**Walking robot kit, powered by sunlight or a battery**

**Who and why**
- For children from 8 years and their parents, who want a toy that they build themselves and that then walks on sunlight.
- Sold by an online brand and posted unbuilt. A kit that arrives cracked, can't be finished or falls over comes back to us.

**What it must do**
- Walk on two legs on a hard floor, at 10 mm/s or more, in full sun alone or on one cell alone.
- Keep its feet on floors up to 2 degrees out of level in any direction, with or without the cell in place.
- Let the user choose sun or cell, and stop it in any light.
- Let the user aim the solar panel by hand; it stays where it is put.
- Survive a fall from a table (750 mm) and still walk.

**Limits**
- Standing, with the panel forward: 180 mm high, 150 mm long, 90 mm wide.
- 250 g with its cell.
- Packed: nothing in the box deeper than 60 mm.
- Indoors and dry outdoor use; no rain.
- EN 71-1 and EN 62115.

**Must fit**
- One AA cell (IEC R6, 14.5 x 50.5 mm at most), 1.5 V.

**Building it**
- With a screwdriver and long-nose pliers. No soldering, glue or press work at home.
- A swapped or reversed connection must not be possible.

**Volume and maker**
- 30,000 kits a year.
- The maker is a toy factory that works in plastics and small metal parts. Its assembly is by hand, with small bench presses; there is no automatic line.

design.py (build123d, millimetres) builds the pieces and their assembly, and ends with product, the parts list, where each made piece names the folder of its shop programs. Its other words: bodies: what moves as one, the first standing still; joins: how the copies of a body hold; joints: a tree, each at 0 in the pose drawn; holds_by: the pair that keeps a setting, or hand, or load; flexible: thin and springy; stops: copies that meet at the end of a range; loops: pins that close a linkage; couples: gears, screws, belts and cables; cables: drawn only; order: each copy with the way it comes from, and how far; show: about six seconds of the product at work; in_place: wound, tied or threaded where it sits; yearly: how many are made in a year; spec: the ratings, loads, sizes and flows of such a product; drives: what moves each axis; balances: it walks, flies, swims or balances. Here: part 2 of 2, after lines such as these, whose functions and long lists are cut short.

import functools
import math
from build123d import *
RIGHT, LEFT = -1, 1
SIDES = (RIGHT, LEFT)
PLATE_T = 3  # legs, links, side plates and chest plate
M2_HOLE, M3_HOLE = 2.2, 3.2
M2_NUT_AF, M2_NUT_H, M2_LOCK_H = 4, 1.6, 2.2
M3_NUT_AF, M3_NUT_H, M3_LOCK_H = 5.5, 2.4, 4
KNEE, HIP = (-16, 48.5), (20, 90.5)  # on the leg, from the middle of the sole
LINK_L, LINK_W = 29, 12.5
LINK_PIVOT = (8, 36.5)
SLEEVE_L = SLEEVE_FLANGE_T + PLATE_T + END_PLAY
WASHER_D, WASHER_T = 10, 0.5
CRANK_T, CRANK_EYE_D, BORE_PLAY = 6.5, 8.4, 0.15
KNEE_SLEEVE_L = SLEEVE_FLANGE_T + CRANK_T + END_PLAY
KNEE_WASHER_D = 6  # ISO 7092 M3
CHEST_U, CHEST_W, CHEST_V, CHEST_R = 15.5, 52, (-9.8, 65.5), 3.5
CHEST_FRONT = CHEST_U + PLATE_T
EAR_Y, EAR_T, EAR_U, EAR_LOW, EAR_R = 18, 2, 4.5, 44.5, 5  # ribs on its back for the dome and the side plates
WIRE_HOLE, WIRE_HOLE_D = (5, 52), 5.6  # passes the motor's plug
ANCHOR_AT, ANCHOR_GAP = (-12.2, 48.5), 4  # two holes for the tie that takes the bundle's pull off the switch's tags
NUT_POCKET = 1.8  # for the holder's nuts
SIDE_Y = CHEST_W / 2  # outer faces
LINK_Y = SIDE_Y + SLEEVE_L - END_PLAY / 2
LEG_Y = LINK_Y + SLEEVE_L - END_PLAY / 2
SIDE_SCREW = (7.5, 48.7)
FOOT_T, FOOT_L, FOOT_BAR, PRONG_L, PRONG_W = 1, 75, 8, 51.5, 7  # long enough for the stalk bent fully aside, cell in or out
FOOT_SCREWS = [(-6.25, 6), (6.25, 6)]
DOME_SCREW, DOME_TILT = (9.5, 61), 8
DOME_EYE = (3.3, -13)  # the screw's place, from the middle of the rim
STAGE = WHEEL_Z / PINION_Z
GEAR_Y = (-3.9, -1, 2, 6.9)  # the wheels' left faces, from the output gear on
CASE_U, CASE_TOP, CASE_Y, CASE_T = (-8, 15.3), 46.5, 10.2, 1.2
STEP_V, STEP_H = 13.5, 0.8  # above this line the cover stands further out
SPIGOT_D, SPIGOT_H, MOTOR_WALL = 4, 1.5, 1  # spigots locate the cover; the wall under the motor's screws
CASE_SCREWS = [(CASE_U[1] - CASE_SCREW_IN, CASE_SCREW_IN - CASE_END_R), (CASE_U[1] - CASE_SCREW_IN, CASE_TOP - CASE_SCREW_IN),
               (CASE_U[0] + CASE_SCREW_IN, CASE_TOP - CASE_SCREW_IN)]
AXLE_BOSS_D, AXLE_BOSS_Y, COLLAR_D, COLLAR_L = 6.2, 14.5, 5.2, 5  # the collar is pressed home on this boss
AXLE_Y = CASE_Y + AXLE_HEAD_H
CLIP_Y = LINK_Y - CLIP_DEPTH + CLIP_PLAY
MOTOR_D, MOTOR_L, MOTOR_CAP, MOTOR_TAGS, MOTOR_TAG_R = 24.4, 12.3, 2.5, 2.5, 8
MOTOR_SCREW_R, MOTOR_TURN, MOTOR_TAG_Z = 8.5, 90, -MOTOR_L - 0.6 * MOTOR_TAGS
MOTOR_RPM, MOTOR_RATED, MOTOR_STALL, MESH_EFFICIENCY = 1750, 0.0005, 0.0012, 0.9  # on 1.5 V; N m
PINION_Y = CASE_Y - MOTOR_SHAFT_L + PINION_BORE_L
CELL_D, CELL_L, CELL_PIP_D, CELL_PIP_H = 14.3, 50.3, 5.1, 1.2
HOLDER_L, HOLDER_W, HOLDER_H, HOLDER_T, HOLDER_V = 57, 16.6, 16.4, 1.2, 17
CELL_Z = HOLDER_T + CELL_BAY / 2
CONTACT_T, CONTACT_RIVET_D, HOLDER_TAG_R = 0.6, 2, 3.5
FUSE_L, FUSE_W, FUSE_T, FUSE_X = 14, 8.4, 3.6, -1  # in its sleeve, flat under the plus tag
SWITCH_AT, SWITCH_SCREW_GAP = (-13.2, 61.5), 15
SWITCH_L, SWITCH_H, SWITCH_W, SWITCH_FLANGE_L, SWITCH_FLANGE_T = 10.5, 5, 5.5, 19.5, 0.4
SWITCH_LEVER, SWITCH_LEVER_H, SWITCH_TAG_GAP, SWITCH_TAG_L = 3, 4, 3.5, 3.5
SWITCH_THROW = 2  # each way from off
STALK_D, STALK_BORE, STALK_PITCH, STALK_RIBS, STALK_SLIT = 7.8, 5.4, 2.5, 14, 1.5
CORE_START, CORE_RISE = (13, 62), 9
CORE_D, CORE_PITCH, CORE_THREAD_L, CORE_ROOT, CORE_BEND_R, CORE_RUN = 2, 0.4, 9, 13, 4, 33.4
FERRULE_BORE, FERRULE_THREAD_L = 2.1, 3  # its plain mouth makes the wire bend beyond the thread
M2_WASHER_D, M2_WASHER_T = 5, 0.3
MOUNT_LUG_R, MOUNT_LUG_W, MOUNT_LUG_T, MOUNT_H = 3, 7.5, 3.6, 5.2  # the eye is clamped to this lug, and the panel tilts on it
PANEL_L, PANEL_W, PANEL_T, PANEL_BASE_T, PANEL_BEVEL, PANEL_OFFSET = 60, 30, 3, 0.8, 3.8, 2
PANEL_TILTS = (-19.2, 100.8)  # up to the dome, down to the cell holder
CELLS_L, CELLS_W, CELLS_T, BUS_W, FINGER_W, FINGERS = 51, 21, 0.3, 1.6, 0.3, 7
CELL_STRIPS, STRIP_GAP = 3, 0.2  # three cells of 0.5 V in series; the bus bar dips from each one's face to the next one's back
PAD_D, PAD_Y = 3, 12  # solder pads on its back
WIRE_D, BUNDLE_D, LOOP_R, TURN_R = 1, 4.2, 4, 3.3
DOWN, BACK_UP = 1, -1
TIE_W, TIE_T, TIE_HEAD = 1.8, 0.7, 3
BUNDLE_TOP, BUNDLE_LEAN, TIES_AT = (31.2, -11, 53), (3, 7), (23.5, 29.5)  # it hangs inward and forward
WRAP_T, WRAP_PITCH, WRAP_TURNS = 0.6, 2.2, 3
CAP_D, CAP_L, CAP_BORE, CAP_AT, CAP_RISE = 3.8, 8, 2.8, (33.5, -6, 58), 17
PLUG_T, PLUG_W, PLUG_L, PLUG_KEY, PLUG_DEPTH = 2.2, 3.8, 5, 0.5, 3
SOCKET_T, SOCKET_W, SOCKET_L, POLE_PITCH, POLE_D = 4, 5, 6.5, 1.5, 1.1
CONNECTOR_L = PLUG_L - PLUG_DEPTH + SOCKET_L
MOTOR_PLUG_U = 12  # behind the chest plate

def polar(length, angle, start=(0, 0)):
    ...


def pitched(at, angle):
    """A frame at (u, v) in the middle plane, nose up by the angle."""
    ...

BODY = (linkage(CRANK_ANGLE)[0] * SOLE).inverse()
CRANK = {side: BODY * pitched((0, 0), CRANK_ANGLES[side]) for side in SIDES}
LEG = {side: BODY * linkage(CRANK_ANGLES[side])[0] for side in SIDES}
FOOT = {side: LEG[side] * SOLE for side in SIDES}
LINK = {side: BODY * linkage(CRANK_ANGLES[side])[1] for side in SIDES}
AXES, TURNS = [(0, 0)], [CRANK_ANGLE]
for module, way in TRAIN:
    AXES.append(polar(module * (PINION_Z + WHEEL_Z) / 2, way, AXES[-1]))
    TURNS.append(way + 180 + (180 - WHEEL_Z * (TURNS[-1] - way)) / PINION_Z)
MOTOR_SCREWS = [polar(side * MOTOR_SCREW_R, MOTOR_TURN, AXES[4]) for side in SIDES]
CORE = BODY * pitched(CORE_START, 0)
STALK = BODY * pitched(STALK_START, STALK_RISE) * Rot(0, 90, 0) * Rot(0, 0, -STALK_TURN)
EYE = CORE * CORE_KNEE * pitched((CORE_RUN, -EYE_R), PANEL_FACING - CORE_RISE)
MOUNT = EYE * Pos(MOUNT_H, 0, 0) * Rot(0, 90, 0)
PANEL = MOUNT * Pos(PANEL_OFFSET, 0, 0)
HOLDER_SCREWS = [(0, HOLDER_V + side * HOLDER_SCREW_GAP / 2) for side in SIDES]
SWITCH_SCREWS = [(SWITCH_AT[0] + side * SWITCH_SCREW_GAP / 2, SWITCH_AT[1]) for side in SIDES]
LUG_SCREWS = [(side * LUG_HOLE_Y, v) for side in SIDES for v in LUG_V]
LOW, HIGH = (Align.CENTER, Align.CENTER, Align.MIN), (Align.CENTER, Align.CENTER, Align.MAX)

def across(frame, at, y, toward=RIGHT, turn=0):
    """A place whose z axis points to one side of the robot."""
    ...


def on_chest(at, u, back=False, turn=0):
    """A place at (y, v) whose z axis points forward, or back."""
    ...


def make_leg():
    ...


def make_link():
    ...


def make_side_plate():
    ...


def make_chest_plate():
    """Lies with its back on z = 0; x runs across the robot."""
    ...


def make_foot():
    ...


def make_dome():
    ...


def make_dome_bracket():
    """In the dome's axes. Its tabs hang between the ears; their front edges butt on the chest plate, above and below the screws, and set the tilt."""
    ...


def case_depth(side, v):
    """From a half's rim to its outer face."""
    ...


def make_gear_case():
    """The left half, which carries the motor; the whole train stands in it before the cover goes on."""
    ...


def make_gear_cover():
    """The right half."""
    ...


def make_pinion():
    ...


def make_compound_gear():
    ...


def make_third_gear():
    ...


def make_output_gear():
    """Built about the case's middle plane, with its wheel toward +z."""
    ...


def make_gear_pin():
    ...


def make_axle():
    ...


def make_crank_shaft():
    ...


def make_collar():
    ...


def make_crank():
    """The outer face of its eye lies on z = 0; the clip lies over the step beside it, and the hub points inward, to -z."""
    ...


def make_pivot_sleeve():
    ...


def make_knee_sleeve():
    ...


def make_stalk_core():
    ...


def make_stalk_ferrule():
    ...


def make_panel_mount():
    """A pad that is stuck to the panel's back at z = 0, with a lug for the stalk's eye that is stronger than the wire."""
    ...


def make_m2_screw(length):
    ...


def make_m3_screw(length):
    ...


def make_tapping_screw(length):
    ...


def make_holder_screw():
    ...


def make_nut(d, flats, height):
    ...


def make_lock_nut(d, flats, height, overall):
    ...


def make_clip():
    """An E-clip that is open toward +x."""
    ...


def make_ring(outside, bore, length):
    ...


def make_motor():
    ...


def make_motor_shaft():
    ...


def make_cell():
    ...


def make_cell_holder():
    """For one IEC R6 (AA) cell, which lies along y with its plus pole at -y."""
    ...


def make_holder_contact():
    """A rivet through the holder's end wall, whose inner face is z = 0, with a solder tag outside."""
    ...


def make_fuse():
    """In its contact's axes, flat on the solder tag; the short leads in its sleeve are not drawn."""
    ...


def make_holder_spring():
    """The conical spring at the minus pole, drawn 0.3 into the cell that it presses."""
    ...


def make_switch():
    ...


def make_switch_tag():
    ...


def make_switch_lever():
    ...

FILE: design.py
def make_stalk_sleeve():
    groove = STALK_BORE / 2 + 0.4
    with BuildPart() as sleeve:
        with BuildSketch(Plane.XZ):
            with Locations((STALK_BORE / 2, 0)):
                Rectangle(groove - STALK_BORE / 2, STALK_RIBS * STALK_PITCH, align=Align.MIN)
            with Locations(*[((STALK_BORE + STALK_D) / 4, (k + 0.5) * STALK_PITCH) for k in range(STALK_RIBS)]):
                RectangleRounded((STALK_D - STALK_BORE) / 2, 0.7 * STALK_PITCH, 0.38)
        revolve(axis=Axis.Z)
        Box(STALK_D, STALK_SLIT, STALK_RIBS * STALK_PITCH, align=(Align.MIN, Align.CENTER, Align.MIN), mode=Mode.SUBTRACT)
    return sleeve.part


def cell_strips():
    with BuildSketch(mode=Mode.PRIVATE) as strips:
        with GridLocations(0, (CELLS_W + STRIP_GAP) / CELL_STRIPS, 1, CELL_STRIPS):
            Rectangle(CELLS_L, (CELLS_W + STRIP_GAP) / CELL_STRIPS - STRIP_GAP)
    return strips.sketch


def panel_grid():
    with BuildSketch(mode=Mode.PRIVATE) as grid:
        Rectangle(BUS_W, CELLS_W)
        with GridLocations(0, CELLS_W / (FINGERS + 0.5), 1, FINGERS):
            Rectangle(CELLS_L, FINGER_W)
        add(cell_strips(), mode=Mode.INTERSECT)
    return grid.sketch


def make_solar_panel():
    with BuildPart() as panel:
        Box(PANEL_L, PANEL_W, PANEL_BASE_T, align=LOW)
        with BuildSketch(Plane.XY.offset(PANEL_BASE_T)):
            Rectangle(PANEL_L, PANEL_W)
        with BuildSketch(Plane.XY.offset(PANEL_T)):
            Rectangle(PANEL_L - 2 * PANEL_BEVEL, PANEL_W - 2 * PANEL_BEVEL)
        loft()
        with BuildSketch(Plane.XY.offset(PANEL_T)):
            add(cell_strips())
        extrude(amount=-CELLS_T, mode=Mode.SUBTRACT)
    return panel.part


def make_solar_cells():
    with BuildPart() as cells:
        with BuildSketch(Plane.XY.offset(PANEL_T)):
            add(cell_strips())
        extrude(amount=-CELLS_T)
        with BuildSketch(Plane.XY.offset(PANEL_T)):
            add(panel_grid())
        extrude(amount=-CELLS_T / 2, mode=Mode.SUBTRACT)
    return cells.part


def make_solar_conductors():
    with BuildPart() as conductors:
        with BuildSketch(Plane.XY.offset(PANEL_T)):
            add(panel_grid())
        extrude(amount=-CELLS_T / 2)
        with GridLocations(0, 2 * PAD_Y, 1, 2):  # solder pads on the back
            Cylinder(PAD_D / 2, CELLS_T, align=HIGH)
    return conductors.part


def make_cable_tie():
    with BuildPart() as tie:
        Cylinder(BUNDLE_D / 2 + TIE_T, TIE_W)
        with Locations((BUNDLE_D / 2 + TIE_HEAD / 2, 0)):
            Box(TIE_HEAD, TIE_HEAD, TIE_HEAD)
        fillet(tie.faces().sort_by(Axis.X)[-1].edges(), TIE_T)
        Hole(BUNDLE_D / 2)
    return tie.part


def make_anchor_tie():
    """Drawn tight through the chest plate, whose back is z = 0, over two wires on its front."""
    span, height = ANCHOR_GAP - TIE_T, PLATE_T + WIRE_D
    with BuildPart() as tie:
        with BuildSketch(Plane.XZ):
            with Locations((0, height / 2)):
                RectangleRounded(span + 2 * TIE_T, height + 2 * TIE_T, TIE_T + WIRE_D / 2)
                RectangleRounded(span, height, WIRE_D / 2, mode=Mode.SUBTRACT)
        extrude(amount=TIE_W / 2, both=True)
        with Locations((0, 0, -TIE_T / 2)):
            Box(TIE_HEAD, TIE_HEAD, TIE_HEAD, align=HIGH)
        fillet(tie.faces().sort_by(Axis.Z)[0].edges(), TIE_T)
    return tie.part


def plug_outline():
    """Its key runs along one face, so that it fits only one way round."""
    with BuildSketch(mode=Mode.PRIVATE) as outline:
        Rectangle(PLUG_T, PLUG_W)
        with Locations((PLUG_T / 2, 0)):
            Rectangle(2 * PLUG_KEY, 2 * PLUG_KEY)
    return outline.sketch


def make_plug():
    """Its wires enter on z = 0."""
    with BuildPart() as plug:
        extrude(plug_outline(), PLUG_L, dir=(0, 0, 1))
        with GridLocations(0, POLE_PITCH, 1, 2):
            Hole(POLE_D / 2)
    return plug.part


def make_socket():
    """In its plug's axes."""
    with BuildPart() as socket:
        with BuildSketch(Plane.XY.offset(PLUG_L - PLUG_DEPTH)):
            RectangleRounded(SOCKET_T, SOCKET_W, PLUG_KEY)
        extrude(amount=SOCKET_L)
        extrude(plug_outline(), PLUG_L, dir=(0, 0, 1), mode=Mode.SUBTRACT)
        with GridLocations(0, POLE_PITCH, 1, 2):
            Hole(POLE_D / 2)
    return socket.part


def make_plug_contact():
    """One pole's pin and spring sleeve, mated and drawn as one"""
    with BuildPart() as contact:
        Cylinder(POLE_D / 2, CONNECTOR_L - 2 * WIRE_D, align=LOW)
    return contact.part


def make_spiral_wrap():
    with BuildPart() as wrap:
        with BuildSketch(Plane.XZ):
            with Locations(((BUNDLE_D + WRAP_T) / 2, 0)):
                Rectangle(WRAP_T, 0.85 * WRAP_PITCH)
        sweep(path=Helix(WRAP_PITCH, WRAP_TURNS * WRAP_PITCH, (BUNDLE_D + WRAP_T) / 2), is_frenet=True)
    return wrap.part


def make_crimp_cap():
    with BuildPart() as cap:
        Cylinder(CAP_D / 2, CAP_L, align=LOW)
        fillet(cap.faces().sort_by(Axis.Z)[-1].edges(), CAP_D / 3)
        Cylinder(CAP_BORE / 2, 0.8 * CAP_L, align=LOW, mode=Mode.SUBTRACT)
    return cap.part


# Places that several copies share
DOME = BODY * pitched(DOME_SCREW, DOME_TILT) * Pos(-DOME_EYE[0], 0, -DOME_EYE[1])
HOLDER = on_chest((0, HOLDER_V), CHEST_FRONT)
HOLDER_ENDS = {side: HOLDER * Pos(0, side * (HOLDER_L / 2 - HOLDER_T), CELL_Z) * Rot(side * 90, 0, 0) * Rot(0, 0, 90 - side * 90) for side in SIDES}
SWITCH = on_chest(SWITCH_AT, CHEST_FRONT)
SWITCH_TAGS = [SWITCH * Pos(k * SWITCH_TAG_GAP, -SWITCH_H / 2, SWITCH_W / 2) for k in (-1, 0, 1)]  # panel, motor, cell
BUNDLE = BODY * Pos(BUNDLE_TOP) * Rot(BUNDLE_LEAN[0], -BUNDLE_LEAN[1], 0) * Rot(180, 0, 0)
CAP = BODY * Pos(CAP_AT) * Rot(0, 90 - CAP_RISE, 0)
MOTOR = across(BODY, AXES[4], CASE_Y, turn=MOTOR_TURN)
MOTOR_PLUG = on_chest(WIRE_HOLE, MOTOR_PLUG_U, back=True, turn=90)
# Each pivot starts on the face that its sleeve is clamped to: link pins, then hips, each right and then left
PIVOTS = [across(frame[side], at, side * y, side) for frame, at, y in (({RIGHT: BODY, LEFT: BODY}, LINK_PIVOT, SIDE_Y), (LINK, (LINK_L, 0), LINK_Y)) for side in SIDES]
KNEES = [across(LEG[side], KNEE, side * LEG_Y, side) for side in SIDES]  # on the legs' outer faces
WASHERS = [place * Pos(0, 0, SLEEVE_L) for place in PIVOTS] + KNEES
PIVOT_GRIPS = [SLEEVE_L + PLATE_T] * 4 + [PLATE_T + KNEE_SLEEVE_L + WASHER_T] * 2  # from each washer to its nut
FOOT_BOLTS = [across(FOOT[side], at, side * (LEG_Y + FOOT_T), side) for side in SIDES for at in FOOT_SCREWS]
SIDE_BOLTS = [across(BODY, SIDE_SCREW, side * SIDE_Y, side) for side in SIDES]
DOME_BOLTS = [across(DOME, DOME_EYE, side * EAR_Y, side) for side in SIDES]
EYE_BOLT = across(EYE, (0, 0), -CORE_D / 2 - M2_WASHER_T)


def behind(place, grip, turn=0):
    """Where the nut lies on a screw at that place."""
    return place * Pos(0, 0, -grip) * Rot(180, 0, 0) * Rot(0, 0, turn)


if __name__ == "__main__":
    leg, link, side_plate, foot, crank = make_leg(), make_link(), make_side_plate(), make_foot(), make_crank()
    gear, pin, sleeve, knee_sleeve = make_compound_gear(), make_gear_pin(), make_pivot_sleeve(), make_knee_sleeve()
    m2_nut, m3_nut, clip = make_nut(2, M2_NUT_AF, M2_NUT_H), make_lock_nut(3, M3_NUT_AF, M3_NUT_H, M3_LOCK_H), make_clip()
    m2x3, m2x6, m2x8, m2x10 = (make_m2_screw(length) for length in (3, 6, 8, 10))
    dome_screw, frame_screw, case_screw = (make_tapping_screw(length) for length in (6.5, 9.5, 16))
    pivot_screw, knee_screw, holder_screw, contact = make_m3_screw(12), make_m3_screw(16), make_holder_screw(), make_holder_contact()
    washer, knee_washer = make_ring(WASHER_D, M3_HOLE, WASHER_T), make_ring(KNEE_WASHER_D, M3_HOLE, WASHER_T)
    switch_tag, tie, m2_lock_nut = make_switch_tag(), make_cable_tie(), make_lock_nut(2, M2_NUT_AF, M2_NUT_H, M2_LOCK_H)
    plug_contact = make_plug_contact()
    assembly = Compound(children=[
        on_chest((0, 0), CHEST_U) * make_chest_plate(),  # Chest plate-1
        *[across(BODY, (0, 0), side * (SIDE_Y - PLATE_T / 2)) * side_plate for side in SIDES],  # Side plate
        *[place * frame_screw for place in SIDE_BOLTS],  # Side screw
        DOME * make_dome(),  # Dome-1
        DOME * make_dome_bracket(),  # Dome bracket-1
        *[place * dome_screw for place in DOME_BOLTS],  # Dome screw
        across(BODY, (0, 0), 0, LEFT) * make_gear_case(),  # Gear case-1
        across(BODY, (0, 0), 0, RIGHT) * make_gear_cover(),  # Gear cover-1
        *[across(BODY, at, -case_depth(RIGHT, at[1])) * case_screw for at in CASE_SCREWS],  # Case screw
        *[on_chest(at, CHEST_FRONT) * frame_screw for at in LUG_SCREWS],  # Lug screw
        MOTOR * make_motor(),  # Motor-1
        MOTOR * make_motor_shaft(),  # Motor shaft-1
        *[across(BODY, at, CASE_Y - MOTOR_WALL) * m2x3 for at in MOTOR_SCREWS],  # Motor screw
        across(BODY, AXES[4], PINION_Y, turn=TURNS[4]) * make_pinion(),  # Pinion-1
        *[across(BODY, AXES[k], GEAR_Y[k], turn=TURNS[k]) * gear for k in (3, 2)],  # Compound gear
        across(BODY, AXES[1], GEAR_Y[1], turn=TURNS[1]) * make_third_gear(),  # Third gear-1
        *[across(BODY, AXES[k], -STEP_H / 2) * pin for k in (3, 2)],  # Gear pin
        across(BODY, AXES[1], AXLE_Y) * make_axle(),  # Axle-1
        across(BODY, AXES[1], -AXLE_BOSS_Y) * make_collar(),  # Collar-1
        across(CRANK[RIGHT], (0, 0), 0) * make_output_gear(),  # Output gear-1
        across(CRANK[RIGHT], (0, 0), 0) * make_crank_shaft(),  # Crank shaft-1
        *[across(CRANK[side], (0, 0), side * LINK_Y, side) * crank for side in SIDES],  # Crank
        *[across(CRANK[side], (0, 0), side * CLIP_Y, side) * clip for side in SIDES],  # Shaft clip
        *[across(LINK[side], (0, 0), side * (LINK_Y - PLATE_T / 2)) * link for side in SIDES],  # Link
        *[across(LEG[side], (0, 0), side * (LEG_Y - PLATE_T / 2)) * leg for side in SIDES],  # Leg
        *[FOOT[side] * Pos(0, side * LEG_Y, 0) * Rot(0, 0, 90 + side * 90) * foot for side in SIDES],  # Foot
        *[place * m2x6 for place in FOOT_BOLTS],  # Foot screw
        *[behind(place, FOOT_T + PLATE_T) * m2_nut for place in FOOT_BOLTS],  # Foot nut
        *[place * sleeve for place in PIVOTS],  # Pivot sleeve
        *[place * washer for place in WASHERS],  # Pivot washer
        *[place * Pos(0, 0, SLEEVE_L + WASHER_T) * pivot_screw for place in PIVOTS],  # Pivot screw
        *[behind(place, grip, 30) * m3_nut for place, grip in zip(WASHERS, PIVOT_GRIPS)],  # Pivot nut
        *[place * Pos(0, 0, WASHER_T) * knee_screw for place in KNEES],  # Knee screw
        *[behind(place, PLATE_T) * knee_sleeve for place in KNEES],  # Knee sleeve
        *[behind(place, PLATE_T + KNEE_SLEEVE_L) * knee_washer for place in KNEES],  # Knee washer
        HOLDER * make_cell_holder(),  # Cell holder-1
        *[HOLDER_ENDS[side] * contact for side in SIDES],  # Holder contact
        HOLDER_ENDS[RIGHT] * make_fuse(),  # Fuse-1
        HOLDER_ENDS[LEFT] * make_holder_spring(),  # Holder spring-1
        *[on_chest(at, CHEST_FRONT + HOLDER_T) * holder_screw for at in HOLDER_SCREWS],  # Holder screw
        *[on_chest(at, CHEST_U + NUT_POCKET, back=True) * m2_nut for at in HOLDER_SCREWS],  # Holder nut
        HOLDER_ENDS[RIGHT] * Pos(0, 0, CONTACT_T + CELL_L) * Rot(180, 0, 0) * make_cell(),  # Cell-1
        SWITCH * make_switch(),  # Switch-1
        SWITCH * make_switch_lever(),  # Switch lever-1
        *[place * switch_tag for place in SWITCH_TAGS],  # Switch tag
        *[on_chest(at, CHEST_U, back=True) * m2x8 for at in SWITCH_SCREWS],  # Switch screw
        *[on_chest(at, CHEST_FRONT + SWITCH_FLANGE_T, turn=30) * m2_nut for at in SWITCH_SCREWS],  # Switch nut
        CORE * make_stalk_core(),  # Stalk core-1
        STALK * make_stalk_sleeve(),  # Stalk sleeve-1
        on_chest((0, CORE_START[1]), CHEST_FRONT) * make_stalk_ferrule(),  # Stalk ferrule-1
        on_chest((0, CORE_START[1]), CHEST_U, back=True, turn=30) * m2_lock_nut,  # Stalk nut-1
        MOUNT * make_panel_mount(),  # Panel mount-1
        EYE_BOLT * m2x10,  # Mount screw-1
        behind(EYE_BOLT, 0) * make_ring(M2_WASHER_D, M2_HOLE, M2_WASHER_T),  # Mount washer-1
        behind(EYE_BOLT, M2_WASHER_T + CORE_D + MOUNT_LUG_T) * m2_lock_nut,  # Mount nut-1
        PANEL * make_solar_panel(),  # Solar panel-1
        PANEL * make_solar_cells(),  # Solar cells-1
        PANEL * make_solar_conductors(),  # Solar conductors-1
        BUNDLE * Pos(0, 0, WRAP_PITCH / 2) * make_spiral_wrap(),  # Spiral wrap-1
        *[BUNDLE * Pos(0, 0, at) * tie for at in TIES_AT],  # Cable tie
        CAP * make_crimp_cap(),  # Crimp cap-1
        on_chest(ANCHOR_AT, CHEST_U) * make_anchor_tie(),  # Anchor tie-1
        MOTOR_PLUG * make_plug(),  # Plug-1
        MOTOR_PLUG * make_socket(),  # Socket-1
        *[MOTOR_PLUG * Pos(0, side * POLE_PITCH / 2, WIRE_D) * plug_contact for side in SIDES],  # Plug contact
    ])


def spot(frame, *at):
    return [round(c, 3) for c in (frame * Pos(*at)).position]


def heading(frame, *way):
    return [round(c, 4) for c in ((frame * Pos(*way)).position - frame.position).normalized()]


def copies(name, *numbers):
    return [f"{name}-{n}" for n in numbers]


def pivot(n):
    return [f"Pivot {part}-{n}" for part in ("sleeve", "washer", "screw", "nut")]


def hinge(name, on, moves, frame, at, y=0):
    return {"name": name, "type": "hinge", "on": on, "moves": moves, "at": spot(frame, at[0], y, at[1]), "axis": [0, 1, 0]}


def put(names, way=None, travel=20):
    names = [names] if isinstance(names, str) else names
    return {"put": names, "from": way, "travel": travel} if way else {"put": names}


def hook(names, *moves):
    """A way in of several straight moves (direction, length), given from the place outward."""
    return {"put": names, "path": [[round(c * length, 2) for c in way] for way, length in moves]}


def via(frame, at, way, body="body"):
    return [body, spot(frame, *at), heading(frame, *way)]


def strand(angle, depth, way):
    """A wire's place in the bundle, on its way down or back up."""
    return via(BUNDLE, (*polar(BUNDLE_D / 2 - WIRE_D * 0.6, angle), depth), (0, 0, way))


def wrapped(angle, way):
    """A wire's run through the wrap only."""
    return [strand(angle, depth, way) for depth in (0, WRAP_TURNS * WRAP_PITCH)][::way]


def tied(angle, way):
    """A wire's run through the wrap and both ties."""
    return [strand(angle, depth, way) for depth in (0, *TIES_AT)][::way]


def spare_loop(centre, angle):
    """The half circle in which a wire's spare length turns back up the bundle."""
    arc = [polar(1, turn) for turn in range(0, 181, 45)]
    return [via(BUNDLE, (*polar(LOOP_R * c, angle, centre), centre[2] + LOOP_R * s), (*polar(-s, angle), c)) for c, s in arc]


def through_chest(side, way):
    """A wire's run through the hole in the chest plate, forward (1) or back (-1)."""
    return [via(BODY, (u, WIRE_HOLE[0] + side * POLE_PITCH / 2, WIRE_HOLE[1]), (way, 0, 0)) for u in (CHEST_U - 2, CHEST_FRONT)][::way]


def pole(connector, side, socket, way):
    """A wire's run between the mouth of a plug, or of a socket, and the contact on that side: in (1) or out (-1)."""
    depths = (CONNECTOR_L, CONNECTOR_L - WIRE_D) if socket else (0, WIRE_D)
    return [via(connector, (0, side * POLE_PITCH / 2, depth), (0, 0, way * (-1 if socket else 1))) for depth in depths][::way]


def anchored(side, way):
    """A wire's run from the switch down under the anchor tie, and up again to the top of the bundle (1), or back (-1)."""
    y, v, u = ANCHOR_AT[0] + side * 0.55 * WIRE_D, ANCHOR_AT[1], CHEST_FRONT + WIRE_D / 2
    run = [(u, v + TIE_W / 2, 0, -1), (u, v - TIE_W / 2, 0, -1), (u + TURN_R, v - TIE_W / 2 - TURN_R, 1, 0), (u + 2 * TURN_R, v - TIE_W / 2, 0, 1),
           (u + 2 * TURN_R - 1, BUNDLE_TOP[2], 0, 1)]
    return [via(BODY, (at_u, y, at_v), (way * du, 0, way * dv)) for at_u, at_v, du, dv in run][::way]


def in_cap(angle):
    """A wire's end in the crimp cap."""
    return [via(CAP, (*polar(CAP_BORE / 4, angle), depth), (0, 0, 1)) for depth in (0, 0.6 * CAP_L)]


def in_stalk(angle, along):
    """A wire's place beside the core, on its way from the panel."""
    return via(STALK, (*polar((CORE_D + STALK_BORE) / 4, angle), along), (0, 0, -1))


def wire(colour, *through):
    return {"d": WIRE_D, "finish": f"{colour} plastic", "through": list(through)}


def standard(name, finish="nickel"):
    return {"bought": name, "material": "steel", "finish": finish}


def moulded(folder, material, finish):
    return {"folder": folder, "material": material, "finish": finish}


FORWARD, BACK, UP = heading(BODY, 1, 0, 0), heading(BODY, -1, 0, 0), heading(BODY, 0, 0, 1)
OUT = {side: [0, side, 0] for side in SIDES}
NAMES, NUMBER = {RIGHT: "right", LEFT: "left"}, {RIGHT: 1, LEFT: 2}
RATIO = STAGE**4
MOTOR_NAME = "small brushed DC motor 300, low-current winding, knurled shaft, 1.5 V, 1750 rpm"
HOLDER_NAME = "battery holder 1 x AA, ribs against a reversed cell, 57 x 16.6 x 16.4, solder tags, 1.5 V"
FUSE_NAME = "resettable fuse, low-voltage type, holds 0.75 A, trips at 1.5 A, 0.6 ohm at most, radial leads, sleeved"
SWITCH_NAME = "slide switch SPDT with centre off, ON-OFF-ON, 10.5 x 5.5, 2 mm travel each way, side flange, 0.5 A"
PANEL_NAME = "small solar panel 1.5 V 0.17 W, three cells in series, 60 x 30 x 3, epoxy"
PLUG_NAME = "wire-to-wire connector pair, keyed, 2 poles, 1.5 mm pitch, crimped, 1 A"
TIE_NAME = "cable tie 1.8 x 71, nylon, 50 N"

product = {
    "name": "Solar and battery walking robot kit",
    "yearly": 30000,
    "pieces": {
        "Chest plate": moulded("chest_plate", "ABS", "#e0202c plastic"),
        "Side plate": moulded("side_plate", "ABS", "#e8c832 plastic"),
        "Link": moulded("link", "ABS", "#1c8a5c plastic"),
        "Leg": moulded("leg", "ABS", "#1e3596 plastic"),
        "Dome": moulded("dome", "PC", "#c8808a plastic"),
        "Dome bracket": moulded("dome_bracket", "PC", "#c8808a plastic"),
        "Gear case": moulded("gear_case", "ABS", "#e4efee plastic"),
        "Gear cover": moulded("gear_cover", "ABS", "#e4efee plastic"),
        "Pinion": moulded("pinion", "acetal (POM)", "white plastic"),
        "Compound gear": moulded("compound_gear", "acetal (POM)", "white plastic"),
        "Third gear": moulded("third_gear", "acetal (POM)", "white plastic"),
        "Output gear": moulded("output_gear", "acetal (POM)", "white plastic"),
        "Collar": moulded("collar", "acetal (POM)", "#c4d2de plastic"),
        "Crank": moulded("crank", "acetal (POM)", "#c4d2de plastic"),
        "Panel mount": moulded("panel_mount", "ABS", "black plastic"),
        "Foot": {"folder": "foot", "material": "galvanised steel DX51D", "finish": "zinc steel"},
        "Pivot sleeve": {"folder": "pivot_sleeve", "material": "brass C260", "finish": "brass"},
        "Knee sleeve": {"folder": "knee_sleeve", "material": "brass C260", "finish": "brass"},
        "Crank shaft": {"folder": "crank_shaft", "material": "free-cutting steel 11SMnPb30", "finish": "zinc steel"},
        "Gear pin": {"folder": "gear_pin", "material": "stainless steel 304", "finish": "stainless steel"},
        "Axle": {"folder": "axle", "material": "stainless steel 304", "finish": "stainless steel"},
        "Stalk ferrule": {"folder": "stalk_ferrule", "material": "brass C360", "finish": "blackened brass",
                          "threads": [{"male": False, "d": CORE_D, "pitch": CORE_PITCH, "from": [0, 0, 0], "to": [0, 0, FERRULE_THREAD_L]}]},
        "Stalk core": {"folder": "stalk_core", "material": "cold-heading steel C10C", "finish": "zinc steel",
                       "threads": [{"male": True, "d": CORE_D, "pitch": CORE_PITCH, "from": [0, 0, 0], "to": [CORE_THREAD_L, 0, 0]}]},
        "Motor": {"bought": MOTOR_NAME, "material": "steel", "finish": "zinc steel", "grams": 21.6,
                  "threads": [{"male": False, "d": 2, "pitch": 0.4, "from": [side * MOTOR_SCREW_R, 0, 0], "to": [side * MOTOR_SCREW_R, 0, -3]} for side in SIDES]},
        "Motor shaft": {"bought": MOTOR_NAME, "material": "steel", "finish": "steel", "grams": 0.24},
        "Cell": {"bought": "CELL AA", "finish": "#3a3d42 paint", "grams": 23},
        "Cell holder": {"bought": HOLDER_NAME, "material": "PP", "finish": "black plastic", "grams": 2.8},
        "Holder contact": {"bought": HOLDER_NAME, "material": "steel, nickel plated", "finish": "nickel", "grams": 0.3},
        "Holder spring": {"bought": HOLDER_NAME, "material": "spring steel, nickel plated", "finish": "nickel", "grams": 0.1, "flexible": True},
        "Fuse": {"bought": FUSE_NAME, "material": "epoxy, copper", "finish": "black plastic", "grams": 0.5},
        "Switch": {"bought": SWITCH_NAME, "material": "steel", "finish": "blackened steel", "grams": 1.3},
        "Switch lever": {"bought": SWITCH_NAME, "material": "pom", "finish": "black plastic", "grams": 0.1},
        "Switch tag": {"bought": SWITCH_NAME, "material": "brass, tinned", "finish": "tinned", "grams": 0.02},
        "Solar panel": {"bought": PANEL_NAME, "material": "fibreglass and epoxy", "finish": "#1c2626 plastic", "grams": 6.3},
        "Solar cells": {"bought": PANEL_NAME, "material": "silicon", "finish": "#1d3558 plastic", "grams": 0.7},
        "Solar conductors": {"bought": PANEL_NAME, "material": "tinned copper", "finish": "tinned", "grams": 0.2},
        "Stalk sleeve": {"bought": "split corrugated loom tube 5.4 x 7.8, PP", "material": "PP", "finish": "black plastic", "grams": 0.4, "flexible": True},
        "Spiral wrap": {"bought": "spiral cable wrap 4 mm, PE", "material": "HDPE", "finish": "black plastic", "grams": 0.05, "flexible": True},
        **{name: {"bought": TIE_NAME, "material": "pa66", "finish": "black plastic", "grams": 0.1, "flexible": True} for name in ("Cable tie", "Anchor tie")},
        **{name: {"bought": PLUG_NAME, "material": "pa66", "finish": "#f0e4e6 plastic", "grams": grams} for name, grams in (("Plug", 0.04), ("Socket", 0.11))},
        "Plug contact": {"bought": PLUG_NAME, "material": "phosphor bronze, tinned", "finish": "tinned", "grams": 0.03},
        "Crimp cap": {"bought": "closed-end crimp connector for 3 x 0.14 mm2, copper barrel in clear nylon", "material": "copper, nylon", "finish": "clear", "grams": 0.2},
        "Pivot washer": {"bought": "flat washer M3, 10 x 0.5, nickel plated", "material": "steel", "finish": "nickel", "grams": 0.28},
        "Knee washer": {"bought": "flat washer M3, small series ISO 7092, 6 x 0.5, nickel plated", "material": "steel", "finish": "nickel", "grams": 0.08},
        "Mount washer": standard("ISO7089 M2"),
        "Pivot screw": standard("ISO7045 M3x12"),
        "Knee screw": standard("ISO7045 M3x16"),
        "Pivot nut": standard("ISO10511 M3"),
        "Shaft clip": standard("DIN6799 1.5", "blackened steel"),
        **{f"{use} screw": standard(f"TAPPING 2.2x{length}") for use, length in (("Dome", 6.5), ("Lug", 9.5), ("Side", 9.5), ("Case", 16))},
        "Holder screw": {"bought": "countersunk cross-head screw ISO 7046 M2 x 4", "material": "steel", "finish": "nickel", "grams": 0.12,
                         "threads": [{"male": True, "d": 2, "pitch": 0.4, "from": [0, 0, -0.9], "to": [0, 0, -4]}]},
        **{f"{use} screw": standard(f"ISO7045 M2x{length}") for use, length in (("Motor", 3), ("Foot", 6), ("Switch", 8), ("Mount", 10))},
        **{f"{use} nut": standard("ISO4032 M2") for use in ("Foot", "Switch", "Holder")},
        **{f"{use} nut": standard("ISO10511 M2") for use in ("Stalk", "Mount")},
    },
    "bodies": {
        "body": ["Chest plate-1"],
        "crank shaft": ["Crank shaft-1", "Output gear-1", *copies("Crank", 1, 2), *copies("Shaft clip", 1, 2)],
        "third gear": ["Third gear-1"],
        "second gear": ["Compound gear-2"],
        "first gear": ["Compound gear-1"],
        "rotor": ["Motor shaft-1", "Pinion-1"],
        **{f"{NAMES[side]} leg": [f"Leg-{n}", f"Foot-{n}", *copies("Foot screw", 2 * n - 1, 2 * n), *copies("Foot nut", 2 * n - 1, 2 * n),
                                  *[f"Knee {part}-{n}" for part in ("screw", "sleeve", "washer")], f"Pivot washer-{n + 4}", f"Pivot nut-{n + 4}"] for side, n in NUMBER.items()},
        **{f"{NAMES[side]} link": [f"Link-{n}", *pivot(n + 2)] for side, n in NUMBER.items()},
        "switch lever": ["Switch lever-1"],
        "panel": ["Panel mount-1", "Mount screw-1", "Mount washer-1", "Mount nut-1", "Solar panel-1", "Solar cells-1", "Solar conductors-1"],
    },
    "joins": [
        ["Pinion-1", "Motor shaft-1", "press"],
        *[[hub, "Crank shaft-1", "press"] for hub in copies("Crank", 1, 2)],
        *[[clip, "Crank shaft-1", "snap"] for clip in copies("Shaft clip", 1, 2)],
        ["Collar-1", "Axle-1", "press"],
        ["Dome-1", "Dome bracket-1", "glue"],  # with solvent cement
        ["Solar panel-1", "Panel mount-1", "glue"],  # with double-sided tape
        ["Solar cells-1", "Solar panel-1", "glue"],  # cast into the panel's epoxy, as it is sold
        ["Cell-1", "Cell holder-1", "snap"],
        ["Fuse-1", "Holder contact-1", "glue"],  # soldered to the plus tag in the factory
    ],
    "joints": [
        hinge("crank", "body", "crank shaft", BODY, AXES[0]),
        hinge("third gear", "body", "third gear", BODY, AXES[1]),
        hinge("second gear", "body", "second gear", BODY, AXES[2]),
        hinge("first gear", "body", "first gear", BODY, AXES[3]),
        hinge("rotor", "body", "rotor", BODY, AXES[4], CASE_Y),
        *[hinge(f"{NAMES[side]} knee", "crank shaft", f"{NAMES[side]} leg", LEG[side], KNEE, side * (LINK_Y - CRANK_T / 2)) for side in SIDES],
        *[hinge(f"{NAMES[side]} link", "body", f"{NAMES[side]} link", BODY, LINK_PIVOT, side * (LINK_Y - PLATE_T / 2)) for side in SIDES],
        {"name": "switch", "type": "slide", "on": "body", "moves": "switch lever", "at": spot(SWITCH, 0, SWITCH_H / 2, SWITCH_W / 2), "axis": [0, 1, 0],
         "range": [-SWITCH_THROW, SWITCH_THROW], "holds_by": ["Switch-1", "Switch lever-1"]},
        # The whole stalk bends any way by hand and stays so; here it is drawn as set, and the panel tilts on the clamped eye
        {**hinge("panel tilt", "body", "panel", EYE, (0, 0)), "range": list(PANEL_TILTS), "holds_by": ["Stalk core-1", "Panel mount-1"]},
    ],
    "stops": [
        *[{"joint": "switch", "at": at, "between": ["Switch lever-1", "Switch-1"]} for at in (-SWITCH_THROW, SWITCH_THROW)],
        *[{"joint": "panel tilt", "at": at, "between": ["Solar panel-1", other]} for at, other in zip(PANEL_TILTS, ("Dome-1", "Cell holder-1"))],
    ],
    "loops": [{"between": [f"{NAMES[side]} leg", f"{NAMES[side]} link"], "at": spot(LEG[side], HIP[0], side * (LEG_Y - PLATE_T / 2), HIP[1]), "axis": [0, 1, 0]} for side in SIDES],
    "couples": [
        {"follows": "third gear", "drive": "crank", "ratio": -STAGE, "between": ["Third gear-1", "Output gear-1"]},
        {"follows": "second gear", "drive": "third gear", "ratio": -STAGE, "between": ["Compound gear-2", "Third gear-1"]},
        {"follows": "first gear", "drive": "second gear", "ratio": -STAGE, "between": ["Compound gear-1", "Compound gear-2"]},
        {"follows": "rotor", "drive": "first gear", "ratio": -STAGE, "between": ["Pinion-1", "Compound gear-1"]},
    ],
    "drives": [{"joint": "crank", "by": ["Motor-1", "Motor shaft-1"], "rated": round(MOTOR_RATED * RATIO * MESH_EFFICIENCY**4, 3),
                "peak": round(MOTOR_STALL * RATIO * MESH_EFFICIENCY**4, 3), "speed": round(6 * MOTOR_RPM / RATIO)}],
    "balances": True,

    # Supply: one AA cell, 1.5 V, 0.18 A with the motor stalled; or the panel, 1.5 V and 0.11 A in full sun. The motor idles at 0.02 A.
    # The switch (0.5 A) joins its middle tag to the panel's plus, to the cell's plus, or in its middle place to neither, which cuts the drive in any light.
    # The middle tag feeds the motor; the three minus leads meet in the crimp cap. All wires are 0.14 mm2, good for 1 A, as is the plug.
    # A resettable fuse at the holder's plus tag holds 0.75 A and trips at 1.5 A. There is no board, brake, encoder or sensor, and no wire crosses a leg joint.
    # Holder, fuse, switch, cap and panel come as one soldered harness, and the motor with its leads on, so the builder only closes one keyed plug.
    "cables": [
        wire("red",  # cell plus, from the fuse to the switch
             via(HOLDER_ENDS[RIGHT], (FUSE_X + FUSE_L / 2, -1, -2.8), (1, 0, 0.3)), via(BODY, (26, -8, -12.5), (0, -1, 0.3)), via(BODY, (25.5, -12, -5), (0, 0, 1)),
             via(BODY, (22, -9.5, 32), (0, 0, 1)), via(BODY, (25.5, -9.5, 48.5), (0.1, 0, 1)), via(SWITCH_TAGS[2], (0, -2.8, 0.6), (0, 1, -1))),
        wire("black",  # cell minus to the cap
             via(HOLDER_ENDS[LEFT], (HOLDER_TAG_R, 0, -HOLDER_T - 0.4), (0, 0, -1)), via(BODY, (27.5, -1.5, 53), (0.1, -0.8, 0.5)), *in_cap(30)),
        wire("red",  # panel plus, through the stalk and round the bundle to the switch
             via(PANEL, (0, -PAD_Y, -CELLS_T), (0, 0.3, -1), "panel"), via(STALK, (6, 0.5, 27.5), (-0.7, 0, -1)), in_stalk(0, 21), in_stalk(0, 15),
             via(STALK, (4.5, -0.5, 10.5), (1, -0.5, -0.7)), *wrapped(40, DOWN), *tied(45, DOWN)[1:], *spare_loop((0.5, 1, 40), -40),
             *tied(335, BACK_UP), *anchored(RIGHT, -1), via(SWITCH_TAGS[0], (0, -SWITCH_TAG_L, 0), (-1, 0.8, 0.5))),
        wire("black",  # panel minus, through the stalk and the wrap to the cap
             via(PANEL, (0, PAD_Y, -CELLS_T), (0.2, -0.4, -1), "panel"), via(STALK, (7, 4, 35), (0, -0.8, -0.6)), via(STALK, (4, 0, 30), (-0.6, 0, -0.8)),
             in_stalk(0, 25), in_stalk(-45, 20), in_stalk(-45, 15), in_stalk(0, 10), via(STALK, (5.5, -1, 5), (1, -0.6, -0.4)),
             *wrapped(90, DOWN), *spare_loop((-3.1, 4.6, 19.5), -30), *wrapped(155, BACK_UP),
             via(BODY, (30.8, -9.3, 57), (0.7, 1, 0.7)), via(CAP, (0, -CAP_BORE / 4, 0), (0, 0.4, 1)), in_cap(270)[-1]),
        wire("yellow",  # switch to the motor's plug
             via(SWITCH_TAGS[1], (0, -SWITCH_TAG_L, 0), (0, -1, 0)), *anchored(LEFT, 1), *tied(275, DOWN), *spare_loop((-2, -1.5, 51.5), 135), *tied(215, BACK_UP),
             via(BODY, (27, -6.5, 58), (-0.7, 1, 0.2)), *through_chest(RIGHT, -1), *pole(MOTOR_PLUG, RIGHT, False, 1)),
        wire("black",  # the motor's plug to the cap
             *pole(MOTOR_PLUG, LEFT, False, -1), *through_chest(LEFT, 1), via(BODY, (26, -0.5, 54.5), (0.5, -0.8, 0.3)), *in_cap(150)),
        wire("yellow",  # socket to motor plus
             *pole(MOTOR_PLUG, RIGHT, True, -1), via(BODY, (-5, 13, 48), (-0.3, 1, -0.6)), via(BODY, (-8, 24.2, 34), (-0.2, 0.1, -1)),
             via(MOTOR, (-MOTOR_TAG_R + 0.3, 0, MOTOR_TAG_Z), (-1, -0.8, 0))),
        wire("black",  # socket to motor minus
             *pole(MOTOR_PLUG, LEFT, True, -1), via(BODY, (-3, 14, 48), (-0.2, 1, -0.6)), via(BODY, (-3.5, 23.5, 40), (0, 0.4, -1)),
             via(MOTOR, (MOTOR_TAG_R + 0.3, 0, MOTOR_TAG_Z), (-1, 0, 0))),
    ],
    "order": [
        put("Chest plate-1"),
        {"group": "holder", "steps": [
            put(["Cell holder-1", *copies("Holder contact", 1, 2), "Holder spring-1"]),
            put("Fuse-1", heading(HOLDER_ENDS[RIGHT], 0, 0, -1), 10),
        ]},
        put("@holder", FORWARD),
        put(copies("Holder nut", 1, 2), BACK),
        put(copies("Holder screw", 1, 2), FORWARD),
        put(["Switch-1", "Switch lever-1", *copies("Switch tag", 1, 2, 3)], FORWARD),
        put(copies("Switch nut", 1, 2), FORWARD),  # held with long-nose pliers
        put(copies("Switch screw", 1, 2), BACK),
        {"group": "gearbox", "steps": [
            put("Gear case-1"),
            put("Axle-1", OUT[LEFT], 30),
            put(["Motor-1", "Motor shaft-1"], OUT[LEFT]),
            put(copies("Motor screw", 1, 2), OUT[RIGHT]),
            put("Pinion-1", OUT[RIGHT]),
            put(copies("Gear pin", 1, 2), OUT[RIGHT], 30),
            *[put(name, OUT[RIGHT], 35) for name in (*copies("Compound gear", 1, 2), "Third gear-1", "Output gear-1", "Gear cover-1")],
            put(copies("Case screw", 1, 2, 3), OUT[RIGHT]),
            put("Collar-1", OUT[RIGHT]),
            {"group": "crank shaft", "steps": [put("Crank shaft-1"), put("Crank-1", OUT[RIGHT]), put("Shaft clip-1", heading(CRANK[RIGHT], -1, 0, 0), 8)]},
            put("@crank shaft", OUT[RIGHT], 55),
            put("Crank-2", OUT[LEFT]),
            put("Shaft clip-2", heading(CRANK[LEFT], -1, 0, 0), 8),
        ]},
        put("@gearbox", BACK, 30),
        put(copies("Lug screw", 1, 2, 3, 4), FORWARD),
        {"group": "stalk", "steps": [
            put("Stalk core-1"),
            put("Stalk sleeve-1", heading(STALK, 0, 0, -1), 45),
            put("Stalk ferrule-1", BACK, 15),
            put("Panel mount-1", OUT[LEFT], 10),
            put("Mount washer-1", OUT[RIGHT], 10),
            put("Mount screw-1", OUT[RIGHT], 12),
            put("Mount nut-1", OUT[LEFT], 10),
            put(["Solar panel-1", "Solar cells-1", "Solar conductors-1"], heading(MOUNT, 0, 0, 1), 10),
        ]},
        put("@stalk", FORWARD),
        put("Stalk nut-1", BACK, 10),
        {"group": "head", "steps": [put("Dome-1"), put("Dome bracket-1", heading(DOME, 0, 0, -1), 30)]},
        put("@head", UP, 30),
        *[step for side, n in NUMBER.items() for step in (
            put(f"Dome screw-{n}", OUT[side]),
            {"group": f"{NAMES[side]} side", "steps": [
                put(f"Side plate-{n}"),
                *[put(f"{name}-{n}", OUT[side], 12) for name in ("Pivot sleeve", "Link", "Pivot washer", "Pivot screw")],
                put(f"Pivot nut-{n}", OUT[-side], 5),
            ]},
            put(f"@{NAMES[side]} side", OUT[side]),
            put(f"Side screw-{n}", OUT[side], 15),
            put(f"Knee sleeve-{n}", OUT[side], 10),
            {"group": f"{NAMES[side]} leg", "steps": [
                put(f"Leg-{n}"),
                put(f"Foot-{n}", heading(FOOT[side], 0, 0, -1), 15),
                put(copies("Foot screw", 2 * n - 1, 2 * n), OUT[side], 10),
                put(copies("Foot nut", 2 * n - 1, 2 * n), OUT[-side], 5),
                put(f"Pivot sleeve-{n + 2}", OUT[-side], 8),
            ]},
            put(f"@{NAMES[side]} leg", OUT[side], 55),
            put(copies("Pivot washer", n + 2, n + 4), OUT[side], 5),
            put([f"Pivot screw-{n + 2}", f"Knee screw-{n}"], OUT[side], 20),
            *[hook([name], (OUT[-side], 5.5), (heading(BODY, -1, 0, 0.8 * side), 6), (BACK, 20)) for name in (f"Knee washer-{n}", f"Pivot nut-{n + 4}")],
            hook([f"Pivot nut-{n + 2}"], (OUT[-side], 5.5), (heading(BODY, 1, 0, -1), 40)),
        )],
        put("Cell-1", FORWARD),
        put("Crimp cap-1", heading(CAP, 0, 0, 1), 12),
        put(["Plug-1", "Socket-1", *copies("Plug contact", 1, 2)], BACK, 25),
        {"put": ["Spiral wrap-1"], "in_place": "wound"},
        {"put": [*copies("Cable tie", 1, 2), "Anchor tie-1"], "in_place": "tied"},
    ],
    "show": [{"move": {"panel tilt": -15}, "seconds": 0.5}, {"move": {"switch": SWITCH_THROW}, "seconds": 0.4}, {"move": {"crank": 540}, "seconds": 5.4, "steady": True}],
    "spec": {"grams": 197, "volts": 1.5},
}
